**Background**

We sell motion parts from a catalogue to school workshops, laboratories and small machine shops. These buyers build test rigs, pick-and-place stations and small gantries. They often have a motor and controller already, but no means of making a straight, driven axis. We want a belt-driven linear slide that is delivered assembled and without a motor. We expect to sell 400 a year.

**Goals**

- A working stroke of at least 330 mm, with 15 mm of overrun beyond it at each end.
- A level payload of 50 kg, which sinks no more than 1 mm at mid-stroke.
- A load of 1,200 N straight down on the middle of the carriage.
- 520 N of continuous pull from a motor rated at 2.6 N m.
- At least 1 m/s at a motor speed of 3,000 rpm.
- Belt tightening and greasing with the slide still bolted down. Any gearing must need no refill.

**Constraints**

- The motor face is NEMA 23: 57.2 mm square, a 38.1 mm pilot and four M5 on a 47.14 mm square. Motor shafts are 6.35 or 8 mm in diameter and 20 to 25 mm long.
- The slide stands on a flat table and is held by M5 screws from above. Buyers attach brackets and switches with M5 and M8 square nuts to DIN 562, at places of their own choice.
- Without the motor it measures at most 800 x 210 x 70 mm and weighs at most 10 kg.
- It is used indoors, in dry rooms with some workshop dust, for several hours a day with frequent reversals.
- The buyer provides guards, limit switches and controls.
- The cost to us, assembled, should stay below 700 dollars.

The designer's answer:

**Two shafts without a bed**

The stroke and its overrun need 360 mm of free travel. The cost limit settles the guide. Profile rails would be stiffer, but they need a straight, machined bed along their whole length. Two hardened round shafts held only at their ends need no bed, and closed ball bushes run on them as bought. The price of this is sag.

I take a frame of 570 mm over two end blocks, each 20 mm thick, and a carriage 160 mm long. That leaves 570 - 40 - 160 = 370 mm between hard stops. The shafts are free over 530 mm. The payload and carriage weigh about 513 N, or 257 N a shaft. With hinged ends and the load at one point, a 20 mm shaft sinks F L³ / 48 E I = 0.48 mm. A 16 mm shaft would sink 1.2 mm and miss the 1 mm limit. Shafts of 25 mm would add 1.6 kg and take my 9 kg budget past 10 kg. So 20 mm it is, 110 mm apart, with two bushes on each.

A payload may also stand wholly over one shaft, and this limits the frame's length. That shaft then carries about 502 N and sinks 0.94 mm. On a frame of 600 mm it would sink 1.1 mm and miss the limit.

The motor face sets the height. Half of 57.2 mm is 28.6 mm, so I put shafts, pulleys and gearhead on one level, 31 mm above the table. The blocks are then 60 mm high, with a 1 mm land on top. The carriage's underside runs 2 mm above the table. With only 1 mm it could touch, because the shafts may sink 1.15 mm under 1,200 N.

Each block clamps its shafts by slits and M5 screws. A slit runs from each bore into the belt window, and a third goes from the window up through the top. Without that third slit the two upper jaws would be one piece and would prop against each other as they close.

The bare shafts offer no place for a bracket, so a slotted rail joins the blocks on the gearhead's side. It has one slot for M5 nuts and one for M8, and stands out 16 mm, which is less than the gearhead does. Its back clears the carriage by 2 mm. It covers the carriage's lower side slot there and leaves the upper one open. Four M4 screws hold it, with their heads below the floor of the M8 slot, so that nuts pass over them. The nuts go in at the idler end, as the gearhead stands close to the other.

**Getting 520 N from 2.6 N m**

The belt runs between the shafts, so that it pulls in the middle of the carriage. A pulley of 24 teeth at 5 mm pitch moves it 120 mm a turn and has a pitch radius of 19.1 mm. Driven directly, it would give 2.6 / 0.0191 = 136 N, so a reduction is needed.

At 4:1 the pull is 544 N before losses, which leaves only 4% for friction. At 7:1 the carriage reaches 0.86 m/s at 3,000 rpm and is too slow. At 5:1 I get 680 N before losses and 1.2 m/s. A larger pulley of 30 teeth would bring the pull back to 544 N.

One planetary stage gives 5:1 in line with the pulley. A sun of 18 teeth, three planets of 27 and a ring of 72, all module 0.6, make 1 + 72/18 = 5. Each mesh carries 2.6 N m / (3 x 5.4 mm) = 160 N. The gearhead stands out sideways and reaches 72 mm from the drive box, which makes the slide 182 mm wide.

The gearhead's output is a 1:10 taper, 14 mm at its large end, drawn into a hollow drive shaft by an M5 screw at 8 N m. The screw pulls with about 8 kN, which takes class 10.9, and the parts list must still name that class. With friction of 0.12 the taper holds 8,000 x 0.12 x 6.5 mm / (0.05 + 0.12) = 37 N m, against 13 N m rated. The key stands in reserve. A plain keyed shaft would be simpler, but its play would be hammered at every reversal. An M10 screw in the drive shaft's thread pushes the taper out again.

On the input side, a hub with an 8 mm bore is slit into four jaws, and a collar with one M4 screw closes it. A slit bush reduces the bore to 6.35 mm.

**Holding an open belt**

The belt is AT5 polyurethane with steel cords, 32 mm wide. It is open, and both ends lie under the carriage's deck. I set 520 N of pretension, so no strand sees more than 520 + 520 = 1,040 N. At 113 N a tooth that asks for 9.2 teeth, and the clamps have 12 and 13.

The fixed clamp stops on two dowels. The other has two ears in a notch at the carriage's end, where two M4 screws draw it inward. As set, 4.5 mm of take-up remains. Both clamps stay 0.5 mm clear of the deck, so that their screws squeeze the belt and nothing else.

The belt measures 40 mm over both backs. When it runs against a pulley flange, its corners lie on a circle of 52.5 mm, so the window in each end block is 54 mm.

**Making 400 a year**

The carriage has the same T-slots, channel and ledges along its whole length, so it is sawn from its own 6063 extrusion. The two bush seats of each shaft are then bored in one pass. The rail is sawn from a second 6063 extrusion, and its back is milled. End blocks and pulley boxes are milled from 6061. Castings would need tools, and their bearing seats would still have to be bored. The shafts are cut from hardened, ground stock. Pulleys are turned from toothed bar, with flanges of galvanised sheet held by a rolled lip.

In the gearhead, sun and planets are hobbed from 16MnCr5 and case-hardened. The ring gear is a separate piece, because a broach must pass right through and the body has a smaller bearing bore behind it.

The planet pins are pressed into both the carrier and the ring that ties their free ends. If the two hole patterns differed by 0.03 mm, each pin's end would be forced 0.017 mm aside. That takes 3 E I e / L³ = 570 N, more than the 320 N working load. The holes are therefore drilled and reamed through both pieces together, and the two stay a pair.

Bought parts include the belt, ball bushes, wipers, ball and needle bearings, pins, keys, seals, circlips and screws. The slide has no cables or hoses. The buyer's switches go on nuts in the side slots.

**Putting it together, and keeping it running**

Bushes, spacers, circlips and wipers go into the carriage, then the shafts, the end blocks and the rail. At the drive end, the belt is laid round the pulley in the open and the box goes over both. The shaft is pressed in from the side, and the belt is fed ahead through both windows. The idler pulley is laid in the belt's bight, its box follows, and spacers and axle enter from outside. Each clamp then takes its belt end outside the carriage and slides in on two ledges.

The gearhead is built, greased and closed by itself, then screwed to the drive box and drawn onto its taper. Its cover stays shut when the motor adapter comes off. Two nipples in the carriage's idler end feed the bushes.

**Against the brief**

- Stroke: met, 340 mm in use with 15 mm of overrun at each end.
- Sag under 50 kg: met, 0.48 mm with the payload centred between the shafts and 0.94 mm with it wholly over one of them.
- 1,200 N down: strength is met. Each bush takes 300 N of its 2,200 N, and the shafts bend at about 103 MPa, against a yield point above 300 MPa for the usual shaft steels. Clearance is to be tested. The shafts sink between 0.29 mm with rigidly held ends and 1.15 mm with hinged ones. The worse case leaves 2 - 1.15 = 0.85 mm under the carriage.
- Pull: 680 N before losses, so 520 N is met if losses stay below 23%. Drag is to be tested.
- Motor fit: met for the face, which is 57.2 mm square with a 38.15 mm bore for the pilot and four M5 on 47.14 mm. Both shaft sizes go in, and one 25 mm long ends 0.5 mm before the sun's shank. I estimate at least 3.8 N m of grip on the 6.35 mm shaft, to be tested.
- Speed: met, 1.2 m/s against 1 m/s.
- Service: greasing is met. The belt tightens with the slide bolted down, but a payload plate that covers the lock screws must come off first.
- Gear grease: filled for life, with the life to be tested.
- Dust and reversals: wipers close the bush bores and the gear case is sealed, but the belt runs open. Wear is to be tested.
- Mounting: met for the table screws, on the carriage, whose slots take both nut sizes, and between the end blocks, where the rail takes both along the gearhead's side.
- Size: met, 691 x 182 x 61 mm, within 800 x 210 x 70 mm.
- Mass: estimated at 8.3 kg from the volumes of the pieces, 7.8 kg for the slide and 0.5 kg for the rail with its screws. That is within my 9 kg budget. To be weighed with the rail on.
- Cost: not costed, so the 700 dollars aren't shown. Pieces, extrusion dies and assembly must be priced for 400 a year before release. The bare shafts, the extruded carriage and the standard bearings serve it.

Two more weak spots stay open. The end blocks are bare stops, and 52 kg at 1.2 m/s brings 37 J to them, so the limit switches matter. Buffers must be added that give way within the overrun and, pressed flat, take no more than the 5 mm that the brief leaves spare at each end. They aren't in the model yet. I also expect about 10 arcminutes of gear backlash, or 0.06 mm at the carriage. The brief gives no limit for this, and buyers are still to be asked for one.

design.py (build123d, millimetres) builds the pieces and their assembly, and ends with product, the parts list, where each made piece names the folder of its shop programs. Its other words: bodies: what moves as one, the first standing still; joins: how the copies of a body hold; joints: a tree, each at 0 in the pose drawn; stops: copies that meet at the end of a range; couples: gears, screws, belts and cables; order: each copy with the way it comes from, and how far; show: about six seconds of the product at work; planet: wheels on a carrier; in_place: wound, tied or threaded where it sits; carries: the load of its use; yearly: how many are made in a year; spec: the ratings, loads, sizes and flows of such a product; tools: tool points with their payload; tolerances: datums, sizes and fits that matter, by piece. Part 1 of 2:

FILE: design.py
"""Belt-driven twin-shaft slide, size 20, 570 long, with a 5:1 planetary gearhead for a NEMA 23 motor."""
import math

from build123d import *


# ---------------------------------------------------------------- standards
LEAD_IN, SMALL_LEAD_IN = 0.5, 0.3  # chamfers of bores, spigots and shaft ends
EDGE_R = 1.5  # long edges of the aluminium pieces
PITCH = {4: 0.7, 5: 0.8, 10: 1.5}  # ISO 261 coarse threads
TAP_DRILL = {4: 3.3, 5: 4.2, 10: 8.5}
CLEARANCE = {4: 4.5, 5: 5.5}  # ISO 273 medium
COUNTERBORE = {4: 8, 5: 10}
CAP_HEAD = {4: (7, 3), 5: (8.5, 4)}  # ISO 4762: head, key
BEARINGS = {"6001": (12, 28, 8), "6804": (20, 32, 7), "6902": (15, 28, 7)}  # ISO 15: bore, outside, width
BORE_CLIPS = {28: (29.4, 4.8, 2.9, 2, 5.4), 32: (33.7, 5.4, 3.2, 2.5, 6.6)}  # DIN 472: groove, lug, back, hole, gap
BORE_CLIP_T, BORE_CLIP_SLOT = 1.2, 1.3
SHAFT_CLIPS = {12: (11.5, 3.3, 1.8), 15: (14.3, 3.6, 2.2)}  # DIN 471: groove, lug, back
SHAFT_CLIP_T, SHAFT_CLIP_SLOT = 1, 1.1
OUTPUT_KEY = (4, 16, 3, 1.2)  # DIN 6885 A: width and height, length, depth in the shaft, depth in the hub; on a taper, at its large end
PULLEY_KEY = (6, 14, 3.5, 2.8)
SLOT_M8 = (8.2, 3, 13.2, 4.5)  # T-slot for DIN 562 M8 square nuts: mouth, lip, room's width, room's depth
SLOT_M5 = (5.2, 1.8, 8.5, 3.2)  # T-slot for DIN 562 M5 square nuts

# ---------------------------------------------------------------- frame
LENGTH = 570  # over the end blocks; on 600 a payload over one shaft would sink it by more than 1
WIDTH = 156
HEIGHT = 60
AXIS_Z = 31  # shafts, pulleys and gearhead above the base
SHAFT_D = 20  # h6
SHAFT_Y = 55
SHAFT_TAPER = 1.5  # length of the lead-in that passes the wipers' lips
SLOT_Y = 58.5  # T-slots on top and below

BLOCK_T = 20
BLOCK_X = (LENGTH - BLOCK_T) / 2
LAND_W, LAND_H = 36, 1  # raised land over the belt window
WINDOW_D = 54  # clears the belt's corners when it runs against a flange
BLOCK_SLOT_Z = 14
MARK_YS, MARK_DEPTH = (50, 56), 0.8  # two vee grooves on one side
MOUNT_Y, MOUNT_BORE, MOUNT_SINK = 69, 11, 9  # both blocks are bolted down here with the user's M5
PINCH_Y, PINCH_SINK, PINCH_SCREW_L = 37.5, 6, 35  # M5 screws that clamp the shafts, at 6 N m
PINCH_THREAD_Z = 17  # lower end of their threads
SLIT_W = 1  # slit from each shaft bore into the window
SEAM_Y = -(LAND_W + SLIT_W) / 2  # a slit beside the land parts the two upper jaws, so that they close without spreading the shafts
BOX_SCREWS, BOX_THREAD_CHAMFER = 46, 0.8  # square of the four M5 that hold a pulley box
BOX_SCREW_L = 70

RAIL_W, RAIL_H, RAIL_Z = 16, 30, 4  # slotted rail on the gearhead's side of the blocks, and its lower edge
RAIL_M5_Z, RAIL_M8_Z = 11, 24.5  # its slots
RAIL_GAP, RAIL_GAP_L = 2, LENGTH - 2 * BLOCK_T + 1  # its back is milled to clear the carriage
RAIL_SCREW_X, RAIL_SEAT, RAIL_SCREW_L = 6.25, 11.9, 12  # M4 on both sides of each mounting hole, their heads below the M8 slot's floor
RAIL_THREAD, RAIL_DRILL = 9, 10.5

# ---------------------------------------------------------------- belt and pulleys: AT5, ISO 17396
BELT_W, BELT_PITCH = 32, 5
BELT_BACK, BELT_LAND = 0.89, 0.61  # back outside the pitch line, land inside it
BELT_TOOTH_H, BELT_TOOTH_TIP, BELT_TOOTH_ROOT = 1.2, 2.5, 3.6
PULLEY_TEETH = 24
PITCH_R = PULLEY_TEETH * BELT_PITCH / (2 * math.pi)
FEED_PER_TURN = PULLEY_TEETH * BELT_PITCH
PULLEY_OD, PULLEY_ROOT = 36.95, 34.4
GROOVE_MOUTH, GROOVE_FLOOR = 3.7, 2.8
PULLEY_FACE = 34  # between the flanges
FLANGE_OD, FLANGE_ID, FLANGE_T = 41, 32.3, 1
PULLEY_W = PULLEY_FACE + 2 * FLANGE_T
PULLEY_SPIGOT = 32
LIP_ID, LIP_OD, LIP_H = 30, 34, 0.5  # lip as rolled over the flange
LIP_STRAIGHT = 1  # its height before rolling

# ---------------------------------------------------------------- pulley boxes
BOX_H = 58
DRIVE_BOX_L, DRIVE_BOX_W, DRIVE_REACH = 63, 64, 31.5  # reach: from the end block to the pulley's axis
IDLER_BOX_L, IDLER_BOX_W, IDLER_REACH = 58, 62, 31
DRIVE_X, IDLER_X = -LENGTH / 2 - DRIVE_REACH, LENGTH / 2 + IDLER_REACH
BOX_R, BOX_RIM_R = 2.5, 2  # long edges, and the rim of the outer face
BOX_SCREW_BORE, BOX_SCREW_SINK = 9.5, 5.2
POCKET_W, POCKET_H, POCKET_R, POCKET_BACK = 39, 51, 8.5, 21  # back: its floor behind the pulley's axis
BOX_PILOT_D, BOX_PILOT_L, BOX_PILOT_H = WINDOW_D - 0.25, 2, 26  # two lugs centre the box in the window, with the jaws drawn shut
POCKET_LEAD_IN = 1  # on the lugs, for the pulley

DRIVE_JOURNAL, DRIVE_SEAT, DRIVE_BEARING_W = BEARINGS["6804"]
DRIVE_SHAFT_L = POCKET_W + 2 * DRIVE_BEARING_W
DRIVE_FLOAT = 0.5  # each way, between the gearhead's pilot and a circlip, until the taper is drawn home
DRIVE_CLIP_Z = DRIVE_SHAFT_L / 2 + DRIVE_FLOAT
PILOT_BORE, PILOT_DEPTH = 34, 5.3  # H7, for the gearhead
DRIVE_JOURNAL_FIT = DRIVE_JOURNAL + 0.01  # k5
PULLEY_BORE, PULLEY_SEAT, PULLEY_SEAT_TIP = 22, 22.04, 21.7  # H7/s6, pressed up to the collar; the seat's tip leads in
PULLEY_KEY_Z = -10  # at the leading end, so that the key clocks the pulley as the press starts
DRIVE_COLLAR_D, DRIVE_COLLAR_T, DRIVE_SHOULDER_D = 26, 1, 23
OUTPUT_D, TAPER, TAPER_L = 14, 1 / 10, 20  # the gearhead's output, a 1:10 taper as in DIN 1448
TAPER_Z, TAPER_ROOM = PULLEY_W / 2, 2  # it grips under the pulley only, so that it swells no journal; room behind its tip
TAPER_MOUTH_D = OUTPUT_D + 0.5
JACK_D = 10  # an M10 screw in this thread pushes the taper out again
TAPER_WASHER = (15, 5.3, 2)  # DIN 7349 M5: outside, bore, thickness
TAPER_SINK_D, TAPER_SINK, TAPER_SCREW_L = 15.5, 5, 30
GEARHEAD_THREAD = (DRIVE_BOX_W - BOX_SCREWS) / 2  # the four M4 in the drive box run out into the box screws' holes

AXLE_D, IDLER_SEAT, IDLER_BEARING_W = BEARINGS["6001"]
AXLE_L = 58
AXLE_RECESS_D, AXLE_RECESS_DEPTH = 20, 6
IDLER_SPACER_BORE, IDLER_SPACER_D, IDLER_SPACER_PLAY = 16, 15.98, 0.15  # flanged spacers enter the box from outside and carry the axle
IDLER_FLANGE_D, IDLER_FLANGE_T = 19, 1
IDLER_NOSE_Z, IDLER_FLANGE_Z = PULLEY_W / 2 + IDLER_SPACER_PLAY, IDLER_BOX_W / 2 - AXLE_RECESS_DEPTH
AXLE_CLIP_Z = IDLER_FLANGE_Z + IDLER_FLANGE_T
AXLE_FIT, IDLER_BORE = 11.98, 27.975  # the outer rings turn, so they are the tight ones: P7 in aluminium
IDLER_SHOULDER_Z = PULLEY_W / 2 - IDLER_BEARING_W  # circlips behind the bearings

# ---------------------------------------------------------------- carriage: x from its middle, z from the base
CARRIAGE_L = 160
CARRIAGE_X = -69
CARRIAGE_LIFT = 2  # over the base; the shafts may sink 1.15 under 1200 N
CARRIAGE_SLOT_ZS = (12, 44)
CHANNEL_W, CHANNEL_MOUTH_W, CHANNEL_STEP_Z = 61, 66, 27
LEDGE_Y, LEDGE_Z, LEDGE_T = 28, 34, 2  # the clamps slide in on two ledges, too high for the belt to leave their teeth
DECK_Z = 44  # underside of the deck
BELT_GROOVE_W, BELT_GROOVE_Z = 33, 51  # its roof is milled
VOID_D, VOID_Y, VOID_Z = 10, 39, 50  # two voids of the extrusion
PROFILE_R = 0.5
DECK_HOLES = (100, 80)  # four M4
NOTCH_DEPTH = 16.5
CLAMP_SCREW_Y, CLAMP_SCREW_SINK, CLAMP_SCREW_L = 20, 4.4, 20
FIXED_X = 45
STOP_PIN_D, STOP_PIN_L, STOP_PIN_HOLE, STOP_PIN_DEPTH = 5, 12, 4.98, 6  # two dowels place the fixed clamp and take its pull
STOP_PIN_X, STOP_PIN_Y, STOP_SLOT_W = 70, 24, 6
LOCK_X, LOCK_SLOT_X, LOCK_SLOT_RUN = -33.5, -37, 16.5  # lock screws as set, at 1 N m; middle and run of their oblong holes
DRAW_Y, DRAW_Z, DRAW_THREAD, DRAW_DRILL = 24, 52, 13.5, 15  # M4 screws that draw the belt tight, and carry its pull
BUSH_D, BUSH_L = 32, 45
WIPER_W = 5
WIPER_X = CARRIAGE_L / 2 - LEAD_IN - WIPER_W
BUSH_CLIP_X = WIPER_X - BORE_CLIP_T  # each wiper is pressed home on its circlip
BUSH_X = BUSH_CLIP_X - BUSH_L / 2
BUSH_SPACER_L, BUSH_SPACER_OD, BUSH_SPACER_ID = 2 * BUSH_X - BUSH_L - 0.1, 31.9, 26
GREASE_GROOVE_D, GREASE_GROOVE_W, GREASE_HOLE = 29, 32, 4
NIPPLE_Y, NIPPLE_Z, NIPPLE_RECESS_D, NIPPLE_RECESS_DEPTH = 41, 10.5, 14, 4  # in the end toward the idler
NIPPLE_D, NIPPLE_PITCH, NIPPLE_SHANK, NIPPLE_THREAD = 8, 1, 6.5, 8.5  # DIN 3405 A, M8 x 1
PASSAGE_D, PASSAGE_END_X = NIPPLE_D - NIPPLE_PITCH, 9
RISER_X, RISER_Y, RISER_TOP_Z = 12, 43, 24  # from the passage up into the spacer's groove, plugged below

CLAMP_W, CLAMP_T = 60, 9
CLAMP_GAP, BELT_SQUEEZE = 0.5, 0.05  # a clamp stays clear of the deck, so that all the force of its screws squeezes the belt
CLAMP_Z = DECK_Z - CLAMP_GAP  # z = 0 on a clamp: its faces beside the rib
CLAMP_RIB_H = BELT_GROOVE_Z - BELT_BACK - BELT_LAND + BELT_SQUEEZE - CLAMP_Z
CLAMP_FLANK = 25  # AT5
FIXED_TEETH, TENSION_TEETH = 12, 13  # at 113 N a tooth they carry 1350 and 1470 N; pretension and rated pull give 740 and 1010
TENSION_RIB_X = 6  # from the lock screws
EAR_X, EAR_T, EAR_H, EAR_GAP = -CARRIAGE_L / 2 - LOCK_X, 12, 15.5, 37
BAR_H = 4  # the bar between the ears passes under the belt

# ---------------------------------------------------------------- gearhead: z runs outward from the drive box's side
FRAME, FRAME_R, FRAME_HOLES, MOTOR_PILOT = 57.2, 5, 47.14, 38.15  # NEMA 23, for its 38.1 pilot
PLATE_T = 6
PLATE_SCREW_R, PLATE_SCREW_L, PLATE_THREAD, PLATE_DRILL = 22, 10, 5.5, 7.5
CSK_HEAD = 8.96  # ISO 10642 M4
BODY_D, BODY_FLANGE_Z, BODY_END_Z = 51, 30, 43
CORNER_D = 77  # the two flanges in the middle keep their turned corners
ADAPTER_SCREW_L = 10
NECK_D, NECK_Z, MOTOR_FLANGE_Z, MOTOR_FACE_Z = 55, 47, 66, 72
MOTOR_PILOT_DEPTH, ADAPTER_BORE = 3, 36
PILOT_D, PILOT_Z = PILOT_BORE - 0.03, DRIVE_CLIP_Z - DRIVE_BOX_W / 2  # its rim keeps the near bearing in
JOURNAL_D, SEAT_D, BEARING_W = BEARINGS["6902"]
JOURNAL_FIT = JOURNAL_D + 0.01  # k5
SEAL_D, SEAL_Z, SEAL_W = 30, PILOT_Z, 5  # it stops on the step to the bearings' seat
FRONT_BEARING_Z = 1.5
REAR_BEARING_Z = FRONT_BEARING_Z + BEARING_W + BORE_CLIP_SLOT
CHAMBER_Z = REAR_BEARING_Z + BEARING_W
SHOULDER_D, SPACER_PLAY = 18.5, 0.1

MODULE, PRESSURE_ANGLE, BACKLASH = 0.6, 20, 0.02
RING_BACKLASH = 0.035  # the ring gear's gaps are cut wider, as its press fit closes them
SUN_TEETH, PLANET_TEETH, PLANETS = 18, 27, 3
RING_TEETH = SUN_TEETH + 2 * PLANET_TEETH
RATIO = 1 + RING_TEETH / SUN_TEETH
ORBIT_R = MODULE * (SUN_TEETH + PLANET_TEETH) / 2
RING_BORE = MODULE * (RING_TEETH - 2)
RING_Z, RING_END_Z = 25.5, 35
RING_SEAT, RING_D = 48, 48.06  # the ring gear is broached right through, and pressed onto a shoulder with retaining compound
COVER_SEAT, COVER_D, COVER_SEAT_Z = 50, 49.97, RING_END_Z - 0.3  # the input cover closes the gear case, and rests on the ring gear
COVER_RIM_Z, COVER_STEP_D, COVER_STEP_Z = 39.3, 44, BODY_END_Z - 0.3
COVER_BOSS_D, COVER_END_Z = ADAPTER_BORE - 0.03, 49.5  # its boss centres the motor adapter
COVER_RECESS_D, COVER_RECESS_Z, COVER_LIP_D = 40, 38.5, 24
O_RING_BORE, O_RING_CORD, O_RING_Z, O_GROOVE_D, O_GROOVE_W = 47, 1.5, 37.2, 47.6, 2.1  # squeezed by 20 %
SNAP_GROOVE_D, SNAP_GROOVE_W, SNAP_T, SNAP_BACK, SNAP_GAP = 51.2, 1.6, 1.5, 2.3, 12  # flat snap ring SB 50

OUTPUT_TAPER_Z = TAPER_Z - DRIVE_BOX_W / 2
OUTPUT_END_Z, OUTPUT_KEY_Z = OUTPUT_TAPER_Z - TAPER_L, OUTPUT_TAPER_Z - TAPER_L / 2
OUTPUT_TIP_D = OUTPUT_D - TAPER * TAPER_L
OUTPUT_THREAD, OUTPUT_DRILL = 11, 13.5  # M5 in its end
CARRIER_D, CARRIER_Z, CARRIER_T = 38, 17.5, 8
PIN_D, PIN_L, PIN_HOLE = 6, 18, 5.98  # ISO 8734
PIN_Z, PIN_VENT = 19.5, 4  # the pins are pressed onto the floors of their holes
WASHER_D, WASHER_T = 12, 0.5  # DIN 988
PLANET_W, PLANET_BORE, PLANET_PLAY = 8, 9.99, 0.1  # bore N6; the carrier ring stops on three posts, which give the play
PLANET_ROOM_D = 19  # between the posts
CUP_D = 10.015  # an HK0608 is oversize until it is pressed in
PLANET_Z = CARRIER_Z + CARRIER_T + WASHER_T + PLANET_PLAY
CARRIER_RING_Z = PLANET_Z + PLANET_W + PLANET_PLAY + WASHER_T
CARRIER_RING_T, CARRIER_RING_ID = PIN_Z + PIN_L - CARRIER_RING_Z, 17
MATCH_D, MATCH_R, MATCH_ANGLE = 1.5, 11, 180 / PLANETS  # carrier and ring are reamed as a pair: a spot on the ring goes over a spot on one post
SUN_Z, SUN_W, SUN_SHANK_L = 26.3, 10.7, 9.5
HUB_BORE, SUN_SHANK_D = 8, 8.03  # the sun is pressed into the hub
HUB_Z = SUN_Z + SUN_W
INPUT_BEARING_Z = 39.5
SLEEVE_BORE, SLEEVE_D, SLEEVE_SLIT, SLEEVE_SLIT_Z = 12, 11.99, 1, 48  # two crossed slits make four jaws
RELIEF_D, RELIEF_W = 10, 3  # the jaws bend in a relief at their root
COLLAR_D, COLLAR_Z, COLLAR_W, COLLAR_SLIT = 27, 50, 10, 1.5
HUB_END_Z = COLLAR_Z + COLLAR_W + 2.3  # room for the circlip that keeps the loosened collar on
# NEMA 23 shaft, 6.35 x 20.6: it stands 12 deep in a slit bush. Without the bush the hub takes 8 mm shafts; both may be 20 to 25 long.
MOTOR_SHAFT, REDUCER_D, REDUCER_FLANGE_D, REDUCER_FLANGE_T, REDUCER_SLIT = 6.35, 7.99, 10, 1, 0.8
REDUCER_L = HUB_END_Z - SLEEVE_SLIT_Z
COLLAR_SCREW_X, COLLAR_SCREW_SEAT, COLLAR_SCREW_L = 9.5, 4.5, 12  # M4 at 4 N m
PLUG_Z, PLUG_SPOT_D, PLUG_SPOT_Y, PLUG_L = COLLAR_Z + COLLAR_W / 2, 10, 23.3, 6
LABEL_Z, LABEL_W, LABEL_ANGLE, LABEL_T = 7, 22, 70, 0.15

ON = (Align.CENTER, Align.CENTER, Align.MIN)
UNDER = (Align.CENTER, Align.CENTER, Align.MAX)
SIDES = (-1, 1)


# ================================================================ features
def disc(d, z0, z1, mode=Mode.ADD):
    """A round step about z."""
    with Locations((0, 0, z0)):
        Cylinder(d / 2, z1 - z0, align=ON, mode=mode)


def bore(d, z0, z1):
    disc(d, z0, z1, Mode.SUBTRACT)


def sink(d, depth, lead_in=0):
    """A hole down from each place, with a chamfer at its mouth."""
    Cylinder(d / 2, depth, align=UNDER, mode=Mode.SUBTRACT)
    if lead_in:
        Cone(d / 2, d / 2 + lead_in, lead_in, align=UNDER, mode=Mode.SUBTRACT)


def cone(d0, d1, z0, z1, mode=Mode.ADD):
    """A taper about z, from d0 at z0 to d1 at z1."""
    with Locations((0, 0, z0)):
        Cone(d0 / 2, d1 / 2, z1 - z0, align=ON, mode=mode)


def neck(outer, inner, z0, z1):
    """A groove round a shaft."""
    with BuildSketch(Plane.XY.offset(z0), mode=Mode.PRIVATE) as ring:
        Circle(outer / 2 + 1)
        Circle(inner / 2, mode=Mode.SUBTRACT)
    extrude(ring.sketch, amount=z1 - z0, mode=Mode.SUBTRACT)


def rims(part, *places):
    """The round edges about z at these (diameter, z)."""
    return [e for e in part.edges().filter_by(GeomType.CIRCLE) for d, z in places
            if abs(2 * e.radius - d) < 1e-3 and (e.arc_center - Vector(0, 0, z)).length < 1e-3]


def square(side):
    return [(a * side / 2, b * side / 2) for a, b in ((1, 1), (-1, 1), (-1, -1), (1, -1))]


def t_slot(size):
    """Cuts a T-slot into a sketch: its mouth at the place, its room toward -y."""
    mouth, lip, width, depth = size
    Rectangle(mouth, lip, align=(Align.CENTER, Align.MAX), mode=Mode.SUBTRACT)
    with Locations((0, -lip)):
        Rectangle(width, depth, align=(Align.CENTER, Align.MAX), mode=Mode.SUBTRACT)


def polar(r, angle):
    return r * math.cos(angle), r * math.sin(angle)


def flank(teeth, inner, outer, backlash, points=3):
    """Points from the foot to the top of an involute flank, as (radius, angle from the tooth's middle)."""
    pressure = math.radians(PRESSURE_ANGLE)
    base = MODULE * teeth / 2 * math.cos(pressure)
    half = (math.pi / 2 - backlash / MODULE) / teeth + math.tan(pressure) - pressure
    foot = max(inner, base)
    radii = [foot + (outer - foot) * k / (points - 1) for k in range(points)]
    return [(r, half - math.tan(math.acos(base / r)) + math.acos(base / r)) for r in radii]


def gear_outline(teeth, inner, outer, backlash):
    """Involute teeth between two radii, the first on +x."""
    points, step = flank(teeth, inner, outer, backlash), 2 * math.pi / teeth
    (foot, wide), (_, narrow) = points[0], points[-1]
    with BuildSketch(mode=Mode.PRIVATE) as outline:
        with BuildLine():
            for k in range(teeth):
                for side in SIDES:
                    ThreePointArc(*[polar(r, k * step + side * a) for r, a in points])
                    if foot > inner:
                        Line(polar(inner, k * step + side * wide), polar(foot, k * step + side * wide))
                ThreePointArc(*[polar(outer, k * step + a) for a in (-narrow, 0, narrow)])
                ThreePointArc(*[polar(inner, k * step + a) for a in (wide, step / 2, step - wide)])
        make_face()
    return outline.sketch


def spur(teeth):
    return gear_outline(teeth, MODULE * (teeth / 2 - 1.25), MODULE * (teeth / 2 + 1), BACKLASH)


def hub_keyway(bore_d, key, length):
    """A keyway toward +x, right through a bore."""
    Box(bore_d / 2 + key[3], key[0], 2 * length, align=(Align.MIN, Align.CENTER, Align.CENTER), mode=Mode.SUBTRACT)


def shaft_keyway(shaft_d, key, z, side):
    """A closed keyway on the +x or -x side of a shaft."""
    with BuildSketch(Plane((side * (shaft_d / 2 - key[2]), 0, z), (0, 0, 1), (side, 0, 0)), mode=Mode.PRIVATE) as way:
        SlotOverall(key[1], key[0])
    extrude(way.sketch, amount=key[0], dir=(side, 0, 0), mode=Mode.SUBTRACT)


# ================================================================ frame
def make_guide_shaft():
    with BuildPart() as shaft:
        Cylinder(SHAFT_D / 2, LENGTH)
        chamfer(shaft.edges().filter_by(GeomType.CIRCLE), SHAFT_TAPER, LEAD_IN, reference=shaft.faces().filter_by(GeomType.CYLINDER)[0])
    return shaft.part


def make_end_block():
    with BuildPart() as block:
        with BuildSketch(Plane.YZ):
            with Locations((0, HEIGHT / 2)):
                RectangleRounded(WIDTH, HEIGHT, EDGE_R)
            with Locations((0, HEIGHT + LAND_H / 2)):
                Rectangle(LAND_W, LAND_H)
            with Locations(*[(y, HEIGHT) for y in MARK_YS]):
                RegularPolygon(MARK_DEPTH, 4, mode=Mode.SUBTRACT)
            with Locations(*[Location((side * SLOT_Y, 0), 180) for side in SIDES]):
                t_slot(SLOT_M8)
            with Locations(*[Location((side * WIDTH / 2, BLOCK_SLOT_Z), -90 * side) for side in SIDES]):
                t_slot(SLOT_M5)
            with Locations((0, AXIS_Z)):
                Rectangle(2 * SHAFT_Y, SLIT_W, mode=Mode.SUBTRACT)
            with Locations((SEAM_Y, AXIS_Z)):
                Rectangle(SLIT_W, HEIGHT, align=(Align.CENTER, Align.MIN), mode=Mode.SUBTRACT)
        extrude(amount=BLOCK_T / 2, both=True)
        for side in SIDES:  # belt window and H7 shaft bores, chamfered on both faces
            with Locations(Plane((side * BLOCK_T / 2, 0, AXIS_Z), (0, 1, 0), (side, 0, 0))):
                sink(WINDOW_D, BLOCK_T, LEAD_IN)
                with GridLocations(2 * SHAFT_Y, 0, 2, 1):
                    sink(SHAFT_D, BLOCK_T, LEAD_IN)
                with Locations(*square(BOX_SCREWS)):
                    sink(5, BLOCK_T, BOX_THREAD_CHAMFER)  # M5
        with Locations(*[(0, side * MOUNT_Y, HEIGHT) for side in SIDES]):
            sink(MOUNT_BORE, MOUNT_SINK)
            sink(CLEARANCE[5], HEIGHT)
        with Locations(*[(0, side * PINCH_Y, HEIGHT) for side in SIDES]):
            sink(COUNTERBORE[5], PINCH_SINK)
            sink(CLEARANCE[5], HEIGHT - AXIS_Z)
            sink(5, HEIGHT - PINCH_THREAD_Z)
            sink(TAP_DRILL[5], HEIGHT)
        with Locations(*[Plane((side * RAIL_SCREW_X, -WIDTH / 2, RAIL_M8_Z), (1, 0, 0), (0, -1, 0)) for side in SIDES]):  # for the rail
            sink(4, RAIL_THREAD)  # M4
            sink(TAP_DRILL[4], RAIL_DRILL)
    return block.part


def make_side_rail():
    """Takes the user's M5 and M8 square nuts between the blocks; y = 0 is the blocks' side."""
    with BuildPart() as rail:
        with BuildSketch(Plane.YZ) as profile:
            with Locations((0, RAIL_Z)):
                Rectangle(RAIL_W, RAIL_H, align=(Align.MAX, Align.MIN))
            for size, z in ((SLOT_M5, RAIL_M5_Z), (SLOT_M8, RAIL_M8_Z)):
                with Locations(Location((-RAIL_W, z), 90)):
                    t_slot(size)
            fillet(profile.vertices(), PROFILE_R)
        extrude(amount=LENGTH / 2, both=True)
        with Locations((0, 0, RAIL_Z)):
            Box(RAIL_GAP_L, RAIL_GAP, RAIL_H, align=(Align.CENTER, Align.MAX, Align.MIN), mode=Mode.SUBTRACT)
        with BuildSketch(Plane.XZ.offset(RAIL_W)):  # grooves for the screws' heads, milled through the M8 slot's mouth and open at the rail's ends
            with Locations(*[(end * (BLOCK_X + RAIL_SCREW_X), RAIL_M8_Z) for end in SIDES]):
                SlotCenterToCenter(4 * RAIL_SCREW_X, COUNTERBORE[4])
        extrude(amount=-RAIL_SEAT, mode=Mode.SUBTRACT)
        with Locations(*[Plane((end * BLOCK_X + side * RAIL_SCREW_X, -RAIL_W, RAIL_M8_Z), (1, 0, 0), (0, -1, 0)) for end in SIDES for side in SIDES]):
            sink(CLEARANCE[4], RAIL_W)
    return rail.part


# ================================================================ carriage
def carriage_profile(roof_stock=0):
    """The extrusion across y and z, without the bores."""
    with BuildSketch(mode=Mode.PRIVATE) as profile:
        with Locations((0, (HEIGHT + CARRIAGE_LIFT) / 2)):
            RectangleRounded(WIDTH, HEIGHT - CARRIAGE_LIFT, EDGE_R)
        half = [(CHANNEL_MOUTH_W / 2, 0), (CHANNEL_MOUTH_W / 2, CHANNEL_STEP_Z), (LEDGE_Y, LEDGE_Z - LEDGE_T), (LEDGE_Y, LEDGE_Z), (CHANNEL_W / 2, LEDGE_Z),
                (CHANNEL_W / 2, DECK_Z), (BELT_GROOVE_W / 2, DECK_Z), (BELT_GROOVE_W / 2, BELT_GROOVE_Z - roof_stock)]
        Polygon(*half, *[(-y, z) for y, z in half[::-1]], align=None, mode=Mode.SUBTRACT)
        with Locations(*[Location((side * SLOT_Y, z), turn) for side in SIDES for z, turn in ((HEIGHT, 0), (CARRIAGE_LIFT, 180))]):
            t_slot(SLOT_M8)
        with Locations(*[Location((side * WIDTH / 2, z), -90 * side) for side in SIDES for z in CARRIAGE_SLOT_ZS]):
            t_slot(SLOT_M5)
        slots = [v for v in profile.vertices() if abs(v.X) > SLOT_Y - SLOT_M8[2] and (abs(v.X) < WIDTH / 2 - 2 * EDGE_R or CARRIAGE_LIFT + 2 * EDGE_R < v.Y < HEIGHT - 2 * EDGE_R)]
        fillet(slots, PROFILE_R)
        with Locations(*[(side * VOID_Y, VOID_Z) for side in SIDES]):
            Circle(VOID_D / 2, mode=Mode.SUBTRACT)
    return profile.sketch


def make_carriage():
    notch_x = -CARRIAGE_L / 2 + NOTCH_DEPTH
    with BuildPart() as carriage:
        extrude(Plane.YZ * carriage_profile(), amount=CARRIAGE_L / 2, both=True)
        for end in SIDES:  # H7 bores for the ball bushes, with DIN 472 grooves
            with Locations(*[Plane((end * CARRIAGE_L / 2, side * SHAFT_Y, AXIS_Z), (0, 1, 0), (end, 0, 0)) for side in SIDES]):
                sink(BUSH_D, CARRIAGE_L, LEAD_IN)
                bore(BORE_CLIPS[BUSH_D][0], BUSH_CLIP_X - CARRIAGE_L / 2, BUSH_CLIP_X - CARRIAGE_L / 2 + BORE_CLIP_SLOT)
        with Locations((notch_x, 0, HEIGHT)):  # notch for the tension clamp's ears
            Box(NOTCH_DEPTH, CHANNEL_W, HEIGHT - DECK_Z, align=(Align.MAX, Align.CENTER, Align.MAX), mode=Mode.SUBTRACT)
        with Locations(*[Plane((notch_x, side * DRAW_Y, DRAW_Z), (0, 1, 0), (-1, 0, 0)) for side in SIDES]):
            sink(4, DRAW_THREAD)
            sink(TAP_DRILL[4], DRAW_DRILL)
        for width, depth in ((COUNTERBORE[4], CLAMP_SCREW_SINK), (CLEARANCE[4], HEIGHT - DECK_Z)):  # oblong and round holes for the clamps
            with BuildSketch(Plane.XY.offset(HEIGHT)):
                with Locations(*[(LOCK_SLOT_X, side * CLAMP_SCREW_Y) for side in SIDES]):
                    SlotCenterToCenter(LOCK_SLOT_RUN, width)
                with Locations(*[(FIXED_X, side * CLAMP_SCREW_Y) for side in SIDES]):
                    Circle(width / 2)
            extrude(amount=-depth, mode=Mode.SUBTRACT)
        with Locations(*[Plane((STOP_PIN_X, side * STOP_PIN_Y, DECK_Z), (1, 0, 0), (0, 0, -1)) for side in SIDES]):
            sink(STOP_PIN_HOLE, STOP_PIN_DEPTH)
        with Locations((0, 0, HEIGHT)):
            with GridLocations(*DECK_HOLES, 2, 2):
                sink(4, HEIGHT - VOID_Z)  # M4 into the voids
        with Locations(*[Plane((CARRIAGE_L / 2, side * NIPPLE_Y, NIPPLE_Z), (0, 1, 0), (1, 0, 0)) for side in SIDES]):  # grease passages
            sink(NIPPLE_RECESS_D, NIPPLE_RECESS_DEPTH)
            sink(NIPPLE_D, NIPPLE_RECESS_DEPTH + NIPPLE_THREAD)
            sink(PASSAGE_D, CARRIAGE_L / 2 - PASSAGE_END_X)
        with Locations(*[Plane((RISER_X, side * RISER_Y, CARRIAGE_LIFT), (1, 0, 0), (0, 0, -1)) for side in SIDES]):
            sink(5, NIPPLE_Z - CARRIAGE_LIFT)  # M5
            sink(TAP_DRILL[5], RISER_TOP_Z - CARRIAGE_LIFT)
    return carriage.part


def make_bush_spacer():
    end = BUSH_SPACER_L / 2
    with BuildPart() as spacer:
        disc(BUSH_SPACER_OD, -end, end)
        bore(BUSH_SPACER_ID, -end, end)
        chamfer(rims(spacer, (BUSH_SPACER_OD, -end), (BUSH_SPACER_OD, end)), LEAD_IN)
        neck(BUSH_SPACER_OD, GREASE_GROOVE_D, -GREASE_GROOVE_W / 2, GREASE_GROOVE_W / 2)
        Cylinder(GREASE_HOLE / 2, BUSH_D, rotation=(0, 90, 0), mode=Mode.SUBTRACT)
    return spacer.part


def rib_length(teeth):
    return teeth * BELT_PITCH + 1


def toothed_rib(x, teeth):
    """The rib that presses a belt end against the roof of the deck's groove, and grips its teeth in AT5 grooves."""
    mouth = BELT_TOOTH_TIP + 2 * BELT_TOOTH_H * math.tan(math.radians(CLAMP_FLANK))
    with BuildSketch(Plane.XZ, mode=Mode.PRIVATE) as rib:
        with Locations((x, CLAMP_RIB_H)):
            Rectangle(rib_length(teeth), CLAMP_RIB_H, align=(Align.CENTER, Align.MAX))
            with GridLocations(BELT_PITCH, 0, teeth, 1):
                Polygon((-mouth / 2, 0), (-BELT_TOOTH_TIP / 2, -BELT_TOOTH_H), (BELT_TOOTH_TIP / 2, -BELT_TOOTH_H), (mouth / 2, 0), align=None, mode=Mode.SUBTRACT)
    extrude(rib.sketch, amount=BELT_W / 2, both=True)


STOP_SLOT_X = STOP_PIN_X - FIXED_X + (STOP_SLOT_W - STOP_PIN_D) / 2  # middle of the slots' round ends


def make_fixed_clamp():
    with BuildPart() as clamp:
        with BuildSketch():
            RectangleRounded(rib_length(FIXED_TEETH), CLAMP_W, EDGE_R)
            with GridLocations(0, 2 * CLAMP_SCREW_Y, 1, 2):
                Circle(4 / 2, mode=Mode.SUBTRACT)  # M4
            with Locations(*[(STOP_SLOT_X - STOP_SLOT_W / 2, side * STOP_PIN_Y) for side in SIDES]):  # open slots, whose ends stop on the dowels
                SlotOverall(CLAMP_W, STOP_SLOT_W, align=(Align.MIN, Align.CENTER), mode=Mode.SUBTRACT)
        extrude(amount=-CLAMP_T)
        toothed_rib(0, FIXED_TEETH)
    return clamp.part


TENSION_END_X = TENSION_RIB_X + rib_length(TENSION_TEETH) / 2


def make_tension_clamp():
    with BuildPart() as clamp:
        with BuildSketch():
            with Locations((EAR_X, 0)):
                Rectangle(TENSION_END_X - EAR_X, CLAMP_W, align=(Align.MIN, Align.CENTER))
            with GridLocations(0, 2 * CLAMP_SCREW_Y, 1, 2):
                Circle(4 / 2, mode=Mode.SUBTRACT)  # M4
        extrude(amount=-CLAMP_T)
        toothed_rib(TENSION_RIB_X, TENSION_TEETH)
        with BuildSketch(Plane.YZ.offset(EAR_X)):  # two ears and the bar between them
            Rectangle(CLAMP_W, EAR_H, align=(Align.CENTER, Align.MIN))
            with Locations((0, BAR_H)):
                Rectangle(EAR_GAP, EAR_H, align=(Align.CENTER, Align.MIN), mode=Mode.SUBTRACT)
        extrude(amount=EAR_T)
        with Locations(*[Plane((EAR_X, side * DRAW_Y, DRAW_Z - CLAMP_Z), (0, 1, 0), (-1, 0, 0)) for side in SIDES]):
            sink(COUNTERBORE[4], CLAMP_SCREW_SINK)
            sink(CLEARANCE[4], EAR_T)
    return clamp.part


# ================================================================ pulley boxes: the pulley turns about y, the mouth faces +x
def pulley_box(length, width, reach):
    with BuildPart(mode=Mode.PRIVATE) as box:
        with BuildSketch(Plane.YZ.offset(reach)):
            RectangleRounded(width, BOX_H, BOX_R)
        extrude(amount=-length)
        fillet(box.faces().sort_by(Axis.X)[0].edges(), BOX_RIM_R)
        with BuildSketch(Plane.YZ.offset(reach)):
            Circle(BOX_PILOT_D / 2)
            Rectangle(width, BOX_PILOT_H, mode=Mode.INTERSECT)
        extrude(amount=BOX_PILOT_L)
        with BuildSketch(Plane.YZ.offset(reach + BOX_PILOT_L)):
            RectangleRounded(POCKET_W, POCKET_H, POCKET_R)
        extrude(amount=-POCKET_BACK - reach - BOX_PILOT_L, mode=Mode.SUBTRACT)
        chamfer([e for e in box.faces().group_by(Axis.X)[-1].edges().filter_by(Axis.Z)], POCKET_LEAD_IN)
        with Locations(Plane((reach - length, 0, 0), (0, 1, 0), (-1, 0, 0))):
            with Locations(*square(BOX_SCREWS)):
                sink(BOX_SCREW_BORE, BOX_SCREW_SINK)
                sink(CLEARANCE[5], length)
    return box.part


def make_drive_box():
    """Its bore runs right through: each bearing is pressed on from its own side, by its inner ring."""
    with BuildPart() as box:
        add(pulley_box(DRIVE_BOX_L, DRIVE_BOX_W, DRIVE_REACH))
        with Locations(Plane((0, DRIVE_BOX_W / 2, 0), (1, 0, 0), (0, 1, 0))):
            sink(DRIVE_SEAT, DRIVE_BOX_W, LEAD_IN)  # H7, both 6804
            bore(BORE_CLIPS[DRIVE_SEAT][0], DRIVE_CLIP_Z - DRIVE_BOX_W / 2, DRIVE_CLIP_Z - DRIVE_BOX_W / 2 + BORE_CLIP_SLOT)
        with Locations(Plane.XZ.offset(DRIVE_BOX_W / 2)):
            sink(PILOT_BORE, PILOT_DEPTH, LEAD_IN)
            cone(DRIVE_SEAT, DRIVE_SEAT + 2 * LEAD_IN, -PILOT_DEPTH - LEAD_IN, -PILOT_DEPTH, Mode.SUBTRACT)
            with Locations(*square(FRAME_HOLES)):
                sink(4, GEARHEAD_THREAD)
    return box.part


def make_idler_box():
    with BuildPart() as box:
        add(pulley_box(IDLER_BOX_L, IDLER_BOX_W, IDLER_REACH))
        for side in SIDES:
            with Locations(Plane((0, side * IDLER_BOX_W / 2, 0), (1, 0, 0), (0, side, 0))):
                sink(AXLE_RECESS_D, AXLE_RECESS_DEPTH, LEAD_IN)
                with Locations((0, 0, -AXLE_RECESS_DEPTH)):
                    sink(IDLER_SPACER_BORE, IDLER_BOX_W / 2, LEAD_IN)  # H7
    return box.part


# ================================================================ pulleys
def pulley_profile():
    """24 AT5 grooves, the first on +x."""
    with BuildSketch(mode=Mode.PRIVATE) as profile:
        Circle(PULLEY_OD / 2)
        with PolarLocations(0, PULLEY_TEETH):
            Polygon((PULLEY_ROOT / 2, -GROOVE_FLOOR / 2), (PULLEY_OD / 2, -GROOVE_MOUTH / 2), (PULLEY_OD / 2, GROOVE_MOUTH / 2), (PULLEY_ROOT / 2, GROOVE_FLOOR / 2),
                    align=None, mode=Mode.SUBTRACT)
    return profile.sketch


def pulley(bore_d, rolled):
    """Toothed bar, with a spigot and a lip for each flange."""
    lip_d, lip_h = (LIP_OD, LIP_H) if rolled else (PULLEY_SPIGOT, LIP_STRAIGHT)
    end = PULLEY_W / 2
    with BuildPart(mode=Mode.PRIVATE) as wheel:
        extrude(pulley_profile(), amount=PULLEY_FACE / 2, both=True)
        disc(PULLEY_SPIGOT, -end, end)
        for z in (end, -end - lip_h):
            disc(lip_d, z, z + lip_h)
            bore(LIP_ID, z, z + lip_h)
        bore(bore_d, -end, end)
        chamfer(rims(wheel, (bore_d, -end), (bore_d, end)), LEAD_IN)
    return wheel.part


def make_drive_pulley(rolled=True):
    with BuildPart() as wheel:
        add(pulley(PULLEY_BORE, rolled))
        hub_keyway(PULLEY_BORE, PULLEY_KEY, PULLEY_W)
    return wheel.part


def make_idler_pulley(rolled=True):
    with BuildPart() as wheel:
        add(pulley(IDLER_BORE, rolled))
        for z in (-IDLER_SHOULDER_Z, IDLER_SHOULDER_Z - BORE_CLIP_SLOT):
            bore(BORE_CLIPS[IDLER_SEAT][0], z, z + BORE_CLIP_SLOT)
    return wheel.part


def plain_ring(outer, inner, thickness):
    with BuildPart() as ring:
        disc(outer, 0, thickness)
        bore(inner, 0, thickness)
    return ring.part


def make_pulley_flange():
    return plain_ring(FLANGE_OD, FLANGE_ID, FLANGE_T)


def make_idler_spacer():
    """z from the middle of the box: its nose faces a bearing's inner ring, its flange lies in the recess."""
    with BuildPart() as spacer:
        disc(IDLER_SPACER_D, IDLER_NOSE_Z, IDLER_FLANGE_Z)
        disc(IDLER_FLANGE_D, IDLER_FLANGE_Z, AXLE_CLIP_Z)
        bore(AXLE_D, IDLER_NOSE_Z, AXLE_CLIP_Z)  # H7
        chamfer(rims(spacer, (IDLER_SPACER_D, IDLER_NOSE_Z), (AXLE_D, IDLER_NOSE_Z), (AXLE_D, AXLE_CLIP_Z)), SMALL_LEAD_IN)
    return spacer.part


def make_drive_shaft():
    """Hollow: the gearhead's taper enters at +z, and the screw that draws it home at -z."""
    end, taper_end = DRIVE_SHAFT_L / 2, TAPER_Z - TAPER_L - TAPER_ROOM
    with BuildPart() as shaft:
        disc(DRIVE_JOURNAL_FIT, -end, end)
        cone(PULLEY_SEAT_TIP, PULLEY_SEAT, -POCKET_W / 2, -PULLEY_W / 2)
        disc(PULLEY_SEAT, -PULLEY_W / 2, PULLEY_W / 2)
        disc(DRIVE_SHOULDER_D, PULLEY_W / 2, POCKET_W / 2)
        disc(DRIVE_COLLAR_D, PULLEY_W / 2, PULLEY_W / 2 + DRIVE_COLLAR_T)
        bore(TAPER_MOUTH_D, TAPER_Z, end)
        cone(OUTPUT_TIP_D - TAPER * TAPER_ROOM, OUTPUT_D, taper_end, TAPER_Z, Mode.SUBTRACT)
        bore(JACK_D, -end, taper_end)  # M10
        bore(TAPER_SINK_D, -end, -end + TAPER_SINK)
        chamfer(rims(shaft, (DRIVE_JOURNAL_FIT, -end), (DRIVE_JOURNAL_FIT, end), (TAPER_MOUTH_D, end), (TAPER_SINK_D, -end)), LEAD_IN)
        hub_keyway(OUTPUT_D, OUTPUT_KEY, DRIVE_SHAFT_L)
        shaft_keyway(PULLEY_BORE, PULLEY_KEY, PULLEY_KEY_Z, -1)
    return shaft.part


def make_idler_axle():
    with BuildPart() as axle:
        Cylinder(AXLE_FIT / 2, AXLE_L)
        chamfer(axle.edges().filter_by(GeomType.CIRCLE), LEAD_IN)
        for z in (AXLE_CLIP_Z, -AXLE_CLIP_Z - SHAFT_CLIP_SLOT):
            neck(AXLE_D, SHAFT_CLIPS[AXLE_D][0], z, z + SHAFT_CLIP_SLOT)
    return axle.part


# ================================================================ gearhead
def frame_flange(z0, z1, hole, turned=False):
    """A NEMA 23 square with its four corner holes."""
    with BuildSketch(Plane.XY.offset(z0), mode=Mode.PRIVATE) as flange:
        if turned:
            Circle(CORNER_D / 2)
            Rectangle(FRAME, FRAME, mode=Mode.INTERSECT)
        else:
            RectangleRounded(FRAME, FRAME, FRAME_R)
        with Locations(*square(FRAME_HOLES)):
            Circle(hole / 2, mode=Mode.SUBTRACT)
    extrude(flange.sketch, amount=z1 - z0)


def make_mounting_plate():
    with BuildPart() as plate:
        frame_flange(0, PLATE_T, CLEARANCE[4])
        bore(PILOT_BORE, 0, PLATE_T)  # H7
        chamfer(rims(plate, (PILOT_BORE, PLATE_T)), LEAD_IN)
        with Locations(Plane.XY.rotated((180, 0, 0))):
            with PolarLocations(PLATE_SCREW_R, 4):
                sink(CLEARANCE[4], PLATE_T, (CSK_HEAD - CLEARANCE[4]) / 2)
    return plate.part


def make_gearhead_body():
    with BuildPart() as body:
        disc(PILOT_D, PILOT_Z, PLATE_T)
        disc(BODY_D, PLATE_T, BODY_FLANGE_Z)
        frame_flange(BODY_FLANGE_Z, BODY_END_Z, 5, turned=True)  # M5
        bore(SEAL_D, PILOT_Z, SEAL_Z + SEAL_W)  # H8
        bore(SEAT_D, PILOT_Z, CHAMBER_Z)  # H7, both 6902
        bore(BORE_CLIPS[SEAT_D][0], REAR_BEARING_Z - BORE_CLIP_SLOT, REAR_BEARING_Z)
        bore(RING_BORE, CHAMBER_Z, RING_Z)
        bore(RING_SEAT, RING_Z, COVER_SEAT_Z)  # H7
        bore(COVER_SEAT, COVER_SEAT_Z, BODY_END_Z)  # H7
        bore(SNAP_GROOVE_D, COVER_RIM_Z, COVER_RIM_Z + SNAP_GROOVE_W)
        chamfer(rims(body, (PILOT_D, PILOT_Z), (SEAL_D, PILOT_Z), (SEAT_D, CHAMBER_Z), (RING_SEAT, COVER_SEAT_Z), (COVER_SEAT, BODY_END_Z), (BODY_D, PLATE_T)), LEAD_IN)
        chamfer(rims(body, (COVER_SEAT, COVER_RIM_Z)), LEAD_IN)  # lets the O-ring past the groove
        chamfer(rims(body, (SEAT_D, SEAL_Z + SEAL_W)), SMALL_LEAD_IN)
        with Locations(Plane((0, 0, PLATE_T), (1, 0, 0), (0, 0, -1))):
            with PolarLocations(PLATE_SCREW_R, 4):
                sink(4, PLATE_THREAD)
                sink(TAP_DRILL[4], PLATE_DRILL)
    return body.part


def make_ring_gear():
    length = RING_END_Z - RING_Z
    with BuildPart() as ring:
        disc(RING_D, 0, length)
        chamfer(rims(ring, (RING_D, 0)), LEAD_IN)
        extrude(gear_outline(RING_TEETH, RING_BORE / 2, MODULE * (RING_TEETH / 2 + 1.25), -RING_BACKLASH), amount=length, dir=(0, 0, 1), mode=Mode.SUBTRACT)
    return ring.part


def make_bearing_spacer():
    """Between the inner rings of the carrier's bearings: the front one is pressed home on it."""
    return plain_ring(SHOULDER_D, JOURNAL_D + SPACER_PLAY, BORE_CLIP_SLOT)


def make_input_cover():
    """Carries the input bearing and seals the gear case, which stays shut when the motor adapter comes off."""
    with BuildPart() as cover:
        disc(COVER_D, RING_END_Z, COVER_RIM_Z)
        disc(COVER_STEP_D, COVER_RIM_Z, COVER_STEP_Z)
        disc(COVER_BOSS_D, COVER_STEP_Z, COVER_END_Z)
        bore(COVER_RECESS_D, RING_END_Z, COVER_RECESS_Z)
        bore(COVER_LIP_D, COVER_RECESS_Z, INPUT_BEARING_Z)
        bore(SEAT_D, INPUT_BEARING_Z, COVER_END_Z)  # H7, 6902
        bore(BORE_CLIPS[SEAT_D][0], INPUT_BEARING_Z + BEARING_W, INPUT_BEARING_Z + BEARING_W + BORE_CLIP_SLOT)
        chamfer(rims(cover, (COVER_D, RING_END_Z), (COVER_BOSS_D, COVER_END_Z), (SEAT_D, COVER_END_Z)), LEAD_IN)
        neck(COVER_D, O_GROOVE_D, O_RING_Z - O_GROOVE_W / 2, O_RING_Z + O_GROOVE_W / 2)
    return cover.part


def make_motor_adapter():
    with BuildPart() as adapter:
        frame_flange(BODY_END_Z, NECK_Z, CLEARANCE[5], turned=True)
        disc(NECK_D, NECK_Z, MOTOR_FLANGE_Z)
        frame_flange(MOTOR_FLANGE_Z, MOTOR_FACE_Z, 5)  # M5
        bore(ADAPTER_BORE, BODY_END_Z, MOTOR_FACE_Z)  # H7
        bore(MOTOR_PILOT, MOTOR_FACE_Z - MOTOR_PILOT_DEPTH, MOTOR_FACE_Z)
        chamfer(rims(adapter, (ADAPTER_BORE, BODY_END_Z), (MOTOR_PILOT, MOTOR_FACE_Z)), LEAD_IN)
        with Locations(Plane((COLLAR_SCREW_X, NECK_D / 2, PLUG_Z), (1, 0, 0), (0, 1, 0))):  # way for the key to the collar's screw
            sink(PLUG_SPOT_D, NECK_D / 2 - PLUG_SPOT_Y)
            sink(5, NECK_D / 2)  # M5
    return adapter.part


def match_mark(z):
    """A 90 degree spot in the face at z, in line with the carrier's first post."""
    with Locations((*polar(MATCH_R, math.radians(MATCH_ANGLE)), z)):
        Cone(0, MATCH_D / 2, MATCH_D / 2, align=UNDER, mode=Mode.SUBTRACT)

def make_planet_carrier():
    floor = CARRIER_Z + CARRIER_T
    with BuildPart() as carrier:
        cone(OUTPUT_TIP_D, OUTPUT_D, OUTPUT_END_Z, OUTPUT_TAPER_Z)
        disc(OUTPUT_D, OUTPUT_TAPER_Z, SEAL_Z)
        disc(JOURNAL_FIT, SEAL_Z, CHAMBER_Z)
        disc(SHOULDER_D, CHAMBER_Z, CARRIER_Z)
        disc(CARRIER_D, CARRIER_Z, CARRIER_RING_Z)
        chamfer(rims(carrier, (OUTPUT_TIP_D, OUTPUT_END_Z), (CARRIER_D, CARRIER_Z)), LEAD_IN)
        chamfer(rims(carrier, (JOURNAL_FIT, SEAL_Z)), SMALL_LEAD_IN)
        neck(JOURNAL_D, SHAFT_CLIPS[JOURNAL_D][0], FRONT_BEARING_Z - SHAFT_CLIP_SLOT, FRONT_BEARING_Z)
        shaft_keyway(OUTPUT_D, OUTPUT_KEY, OUTPUT_KEY_Z, 1)
        bore(5, OUTPUT_END_Z, OUTPUT_END_Z + OUTPUT_THREAD)  # M5
        bore(TAP_DRILL[5], OUTPUT_END_Z, OUTPUT_END_Z + OUTPUT_DRILL)
        bore(CARRIER_RING_ID, floor, CARRIER_RING_Z)  # the rooms of sun and planets leave three posts
        with PolarLocations(ORBIT_R, PLANETS):
            bore(PLANET_ROOM_D, floor, CARRIER_RING_Z)
            bore(PIN_HOLE, PIN_Z, floor)
            bore(PIN_VENT, CARRIER_Z, PIN_Z)
        match_mark(CARRIER_RING_Z)
    return carrier.part


def make_carrier_ring():
    with BuildPart() as ring:
        disc(CARRIER_D, 0, CARRIER_RING_T)
        bore(CARRIER_RING_ID, 0, CARRIER_RING_T)
        with PolarLocations(ORBIT_R, PLANETS):
            bore(PIN_HOLE, 0, CARRIER_RING_T)
        match_mark(CARRIER_RING_T)
    return ring.part


def make_planet():
    with BuildPart() as planet:
        extrude(spur(PLANET_TEETH), amount=PLANET_W, dir=(0, 0, 1))
        bore(PLANET_BORE, 0, PLANET_W)
        chamfer(rims(planet, (PLANET_BORE, PLANET_W)), LEAD_IN)
    return planet.part


def make_sun():
    with BuildPart() as sun:
        extrude(spur(SUN_TEETH), amount=SUN_W, dir=(0, 0, 1))
        disc(SUN_SHANK_D, SUN_W, SUN_W + SUN_SHANK_L)
        chamfer(rims(sun, (SUN_SHANK_D, SUN_W + SUN_SHANK_L)), LEAD_IN)
    return sun.part


def make_input_hub():
    with BuildPart() as hub:
        disc(JOURNAL_D, HUB_Z, INPUT_BEARING_Z + BEARING_W)  # the sun's shank swells it to k5
        disc(SHOULDER_D, INPUT_BEARING_Z + BEARING_W, COLLAR_Z)
        disc(SLEEVE_D, COLLAR_Z, HUB_END_Z)
        bore(HUB_BORE, HUB_Z, HUB_END_Z)  # H7
        chamfer(rims(hub, (JOURNAL_D, HUB_Z), (HUB_BORE, HUB_Z), (SLEEVE_D, HUB_END_Z), (HUB_BORE, HUB_END_Z)), LEAD_IN)
        neck(JOURNAL_D, SHAFT_CLIPS[JOURNAL_D][0], INPUT_BEARING_Z - SHAFT_CLIP_SLOT, INPUT_BEARING_Z)
        neck(SLEEVE_BORE, SHAFT_CLIPS[SLEEVE_BORE][0], COLLAR_Z + COLLAR_W, COLLAR_Z + COLLAR_W + SHAFT_CLIP_SLOT)
        neck(SLEEVE_BORE, RELIEF_D, COLLAR_Z, COLLAR_Z + RELIEF_W)
        with Locations(*[Location((0, 0, SLEEVE_SLIT_Z), turn) for turn in (0, 90)]):
            Box(2 * SHOULDER_D, SLEEVE_SLIT, HUB_END_Z - SLEEVE_SLIT_Z, align=ON, mode=Mode.SUBTRACT)
    return hub.part


def make_reducing_bush():
    """Slit, so that the collar closes it on the motor's shaft; z = 0 is the face that stops on the hub."""
    tip = -REDUCER_L
    with BuildPart() as bush:
        disc(REDUCER_D, tip, 0)
        disc(REDUCER_FLANGE_D, 0, REDUCER_FLANGE_T)
        bore(MOTOR_SHAFT, tip, REDUCER_FLANGE_T)  # H7
        chamfer(rims(bush, (REDUCER_D, tip), (MOTOR_SHAFT, tip), (MOTOR_SHAFT, REDUCER_FLANGE_T)), SMALL_LEAD_IN)
        Box(REDUCER_FLANGE_D, REDUCER_SLIT, -2 * tip, align=(Align.MIN, Align.CENTER, Align.CENTER), mode=Mode.SUBTRACT)
    return bush.part


def make_clamp_collar():
    with BuildPart() as collar:
        disc(COLLAR_D, 0, COLLAR_W)
        bore(SLEEVE_BORE, 0, COLLAR_W)
        chamfer(collar.edges().filter_by(GeomType.CIRCLE), LEAD_IN)
        Box(COLLAR_D, COLLAR_SLIT, COLLAR_W, align=(Align.MIN, Align.CENTER, Align.MIN), mode=Mode.SUBTRACT)
        with Locations(Plane((COLLAR_SCREW_X, COLLAR_D / 2, COLLAR_W / 2), (1, 0, 0), (0, 1, 0))):
            sink(COUNTERBORE[4], COLLAR_D / 2 - COLLAR_SCREW_SEAT)  # the head's seat is open to the rim
            Box(COLLAR_D / 2, COUNTERBORE[4], COLLAR_D / 2 - COLLAR_SCREW_SEAT, align=(Align.MIN, Align.CENTER, Align.MAX), mode=Mode.SUBTRACT)
            sink(CLEARANCE[4], COLLAR_D / 2)
            sink(4, COLLAR_D)  # M4
    return collar.part


# ================================================================ bought pieces
SPAN = IDLER_X - DRIVE_X
BELT_TEETH = 275  # cut from the roll; the gap between its ends leaves the tension clamp its way
BELT_START = CARRIAGE_X + FIXED_X - FIXED_TEETH * BELT_PITCH / 2 - DRIVE_X  # along the belt, from the top of the drive pulley


def on_belt(s, h):
    """The point s along the belt from the top of the drive pulley, and h outside the pitch line."""
    s, r, wrap = s % (2 * SPAN + FEED_PER_TURN), PITCH_R + h, FEED_PER_TURN / 2
    if s < SPAN:
        return s, r
    if s < SPAN + wrap:
        return SPAN + r * math.sin((s - SPAN) / PITCH_R), r * math.cos((s - SPAN) / PITCH_R)
    if s < 2 * SPAN + wrap:
        return 2 * SPAN + wrap - s, -r
    return -r * math.sin((s - 2 * SPAN - wrap) / PITCH_R), -r * math.cos((s - 2 * SPAN - wrap) / PITCH_R)


def make_belt():
    """Open: both ends lie under the carriage's deck."""
    back, tip, end = PITCH_R + BELT_BACK, BELT_LAND + BELT_TOOTH_H, BELT_START + BELT_TEETH * BELT_PITCH
    tooth = [(-BELT_TOOTH_ROOT / 2, -BELT_LAND), (-BELT_TOOTH_TIP / 2, -tip), (BELT_TOOTH_TIP / 2, -tip), (BELT_TOOTH_ROOT / 2, -BELT_LAND)]
    teeth = [on_belt(BELT_START + (k + 0.5) * BELT_PITCH + u, h) for k in range(BELT_TEETH) for u, h in tooth]
    with BuildPart() as belt:
        with BuildSketch():
            with BuildLine():
                Polyline((SPAN, back), on_belt(BELT_START, BELT_BACK), on_belt(BELT_START, -BELT_LAND), *teeth,
                         on_belt(end, -BELT_LAND), on_belt(end, BELT_BACK), (0, back))
                ThreePointArc((0, back), (-back, 0), (0, -back))
                Line((0, -back), (SPAN, -back))
                ThreePointArc((SPAN, -back), (SPAN + back, 0), (SPAN, back))
            make_face()
        extrude(amount=BELT_W / 2, both=True)
    return belt.part


def make_ball_bush():
    with BuildPart() as bush:
        Cylinder(BUSH_D / 2, BUSH_L)
        chamfer(bush.edges().filter_by(GeomType.CIRCLE), LEAD_IN)
        for z in (-BUSH_L / 2, BUSH_L / 2 - 1):  # the cage ends a little inside the sleeve
            bore(BUSH_D - 5, z, z + 1)
        Cylinder(SHAFT_D / 2 + 0.02, BUSH_L, mode=Mode.SUBTRACT)
    return bush.part


def lip_seal(shaft, outer, width):
    """A cased lip ring, its closed side on z = 0."""
    r, big = shaft / 2, outer / 2
    with BuildPart() as seal:
        with BuildSketch(Plane.XZ):
            Polygon((r + 1.2, 0), (big - 0.4, 0), (big, 0.5), (big, width - 0.5), (big - 0.4, width), (big - 1.6, width), (big - 1.6, 1.4),
                    (r + 2.2, 1.4), (r + 1.8, width - 0.4), (r + 0.9, width - 0.4), (r, 0.72 * width), (r + 1.1, 1.4), align=None)
        revolve(axis=Axis.Z)
    return seal.part


def bearing_rings(name):
    """Inner and outer ring of a sealed deep-groove bearing."""
    d, outer_d, width = BEARINGS[name]
    land = d + 0.32 * (outer_d - d)
    with BuildPart() as inner:
        disc(land, 0, width)
        bore(d, 0, width)
        chamfer(rims(inner, (d, 0), (d, width)), 0.3)
    with BuildPart() as outer:
        disc(outer_d, 0, width)
        chamfer(outer.edges().filter_by(GeomType.CIRCLE), 0.3)
        bore(land + 0.6, 0, width)
        for z in (0, width - 0.3):  # the seals lie below the faces
            bore(outer_d - 0.28 * (outer_d - d), z, z + 0.3)
    return inner.part, outer.part


def make_bore_clip(size):
    groove, lug, back, hole, gap = BORE_CLIPS[size]
    outer = groove / 2
    reach, across = outer - lug + hole, gap / 2 + hole
    turn = math.asin(across / reach)
    with BuildPart() as ring:
        with BuildSketch() as flat:
            Circle(outer + back)
            with Locations((0, -0.2 * back)):
                Circle(outer - 0.8 * back, mode=Mode.SUBTRACT)  # the ring thins toward its lugs
            with Locations(Rot(0, 0, math.degrees(turn)) * Pos(-gap / 4, -outer)):
                Rectangle(2 * hole + gap / 2, 2 * lug)
            mirror(about=Plane.YZ)
            Circle(outer, mode=Mode.INTERSECT)
            Rectangle(gap, groove, align=(Align.CENTER, Align.MAX), mode=Mode.SUBTRACT)
            fillet(flat.vertices(), 0.2 * back)
            with Locations(*[(side * across, -reach * math.cos(turn)) for side in SIDES]):
                Circle(hole / 2, mode=Mode.SUBTRACT)
        extrude(amount=BORE_CLIP_T)
    return ring.part
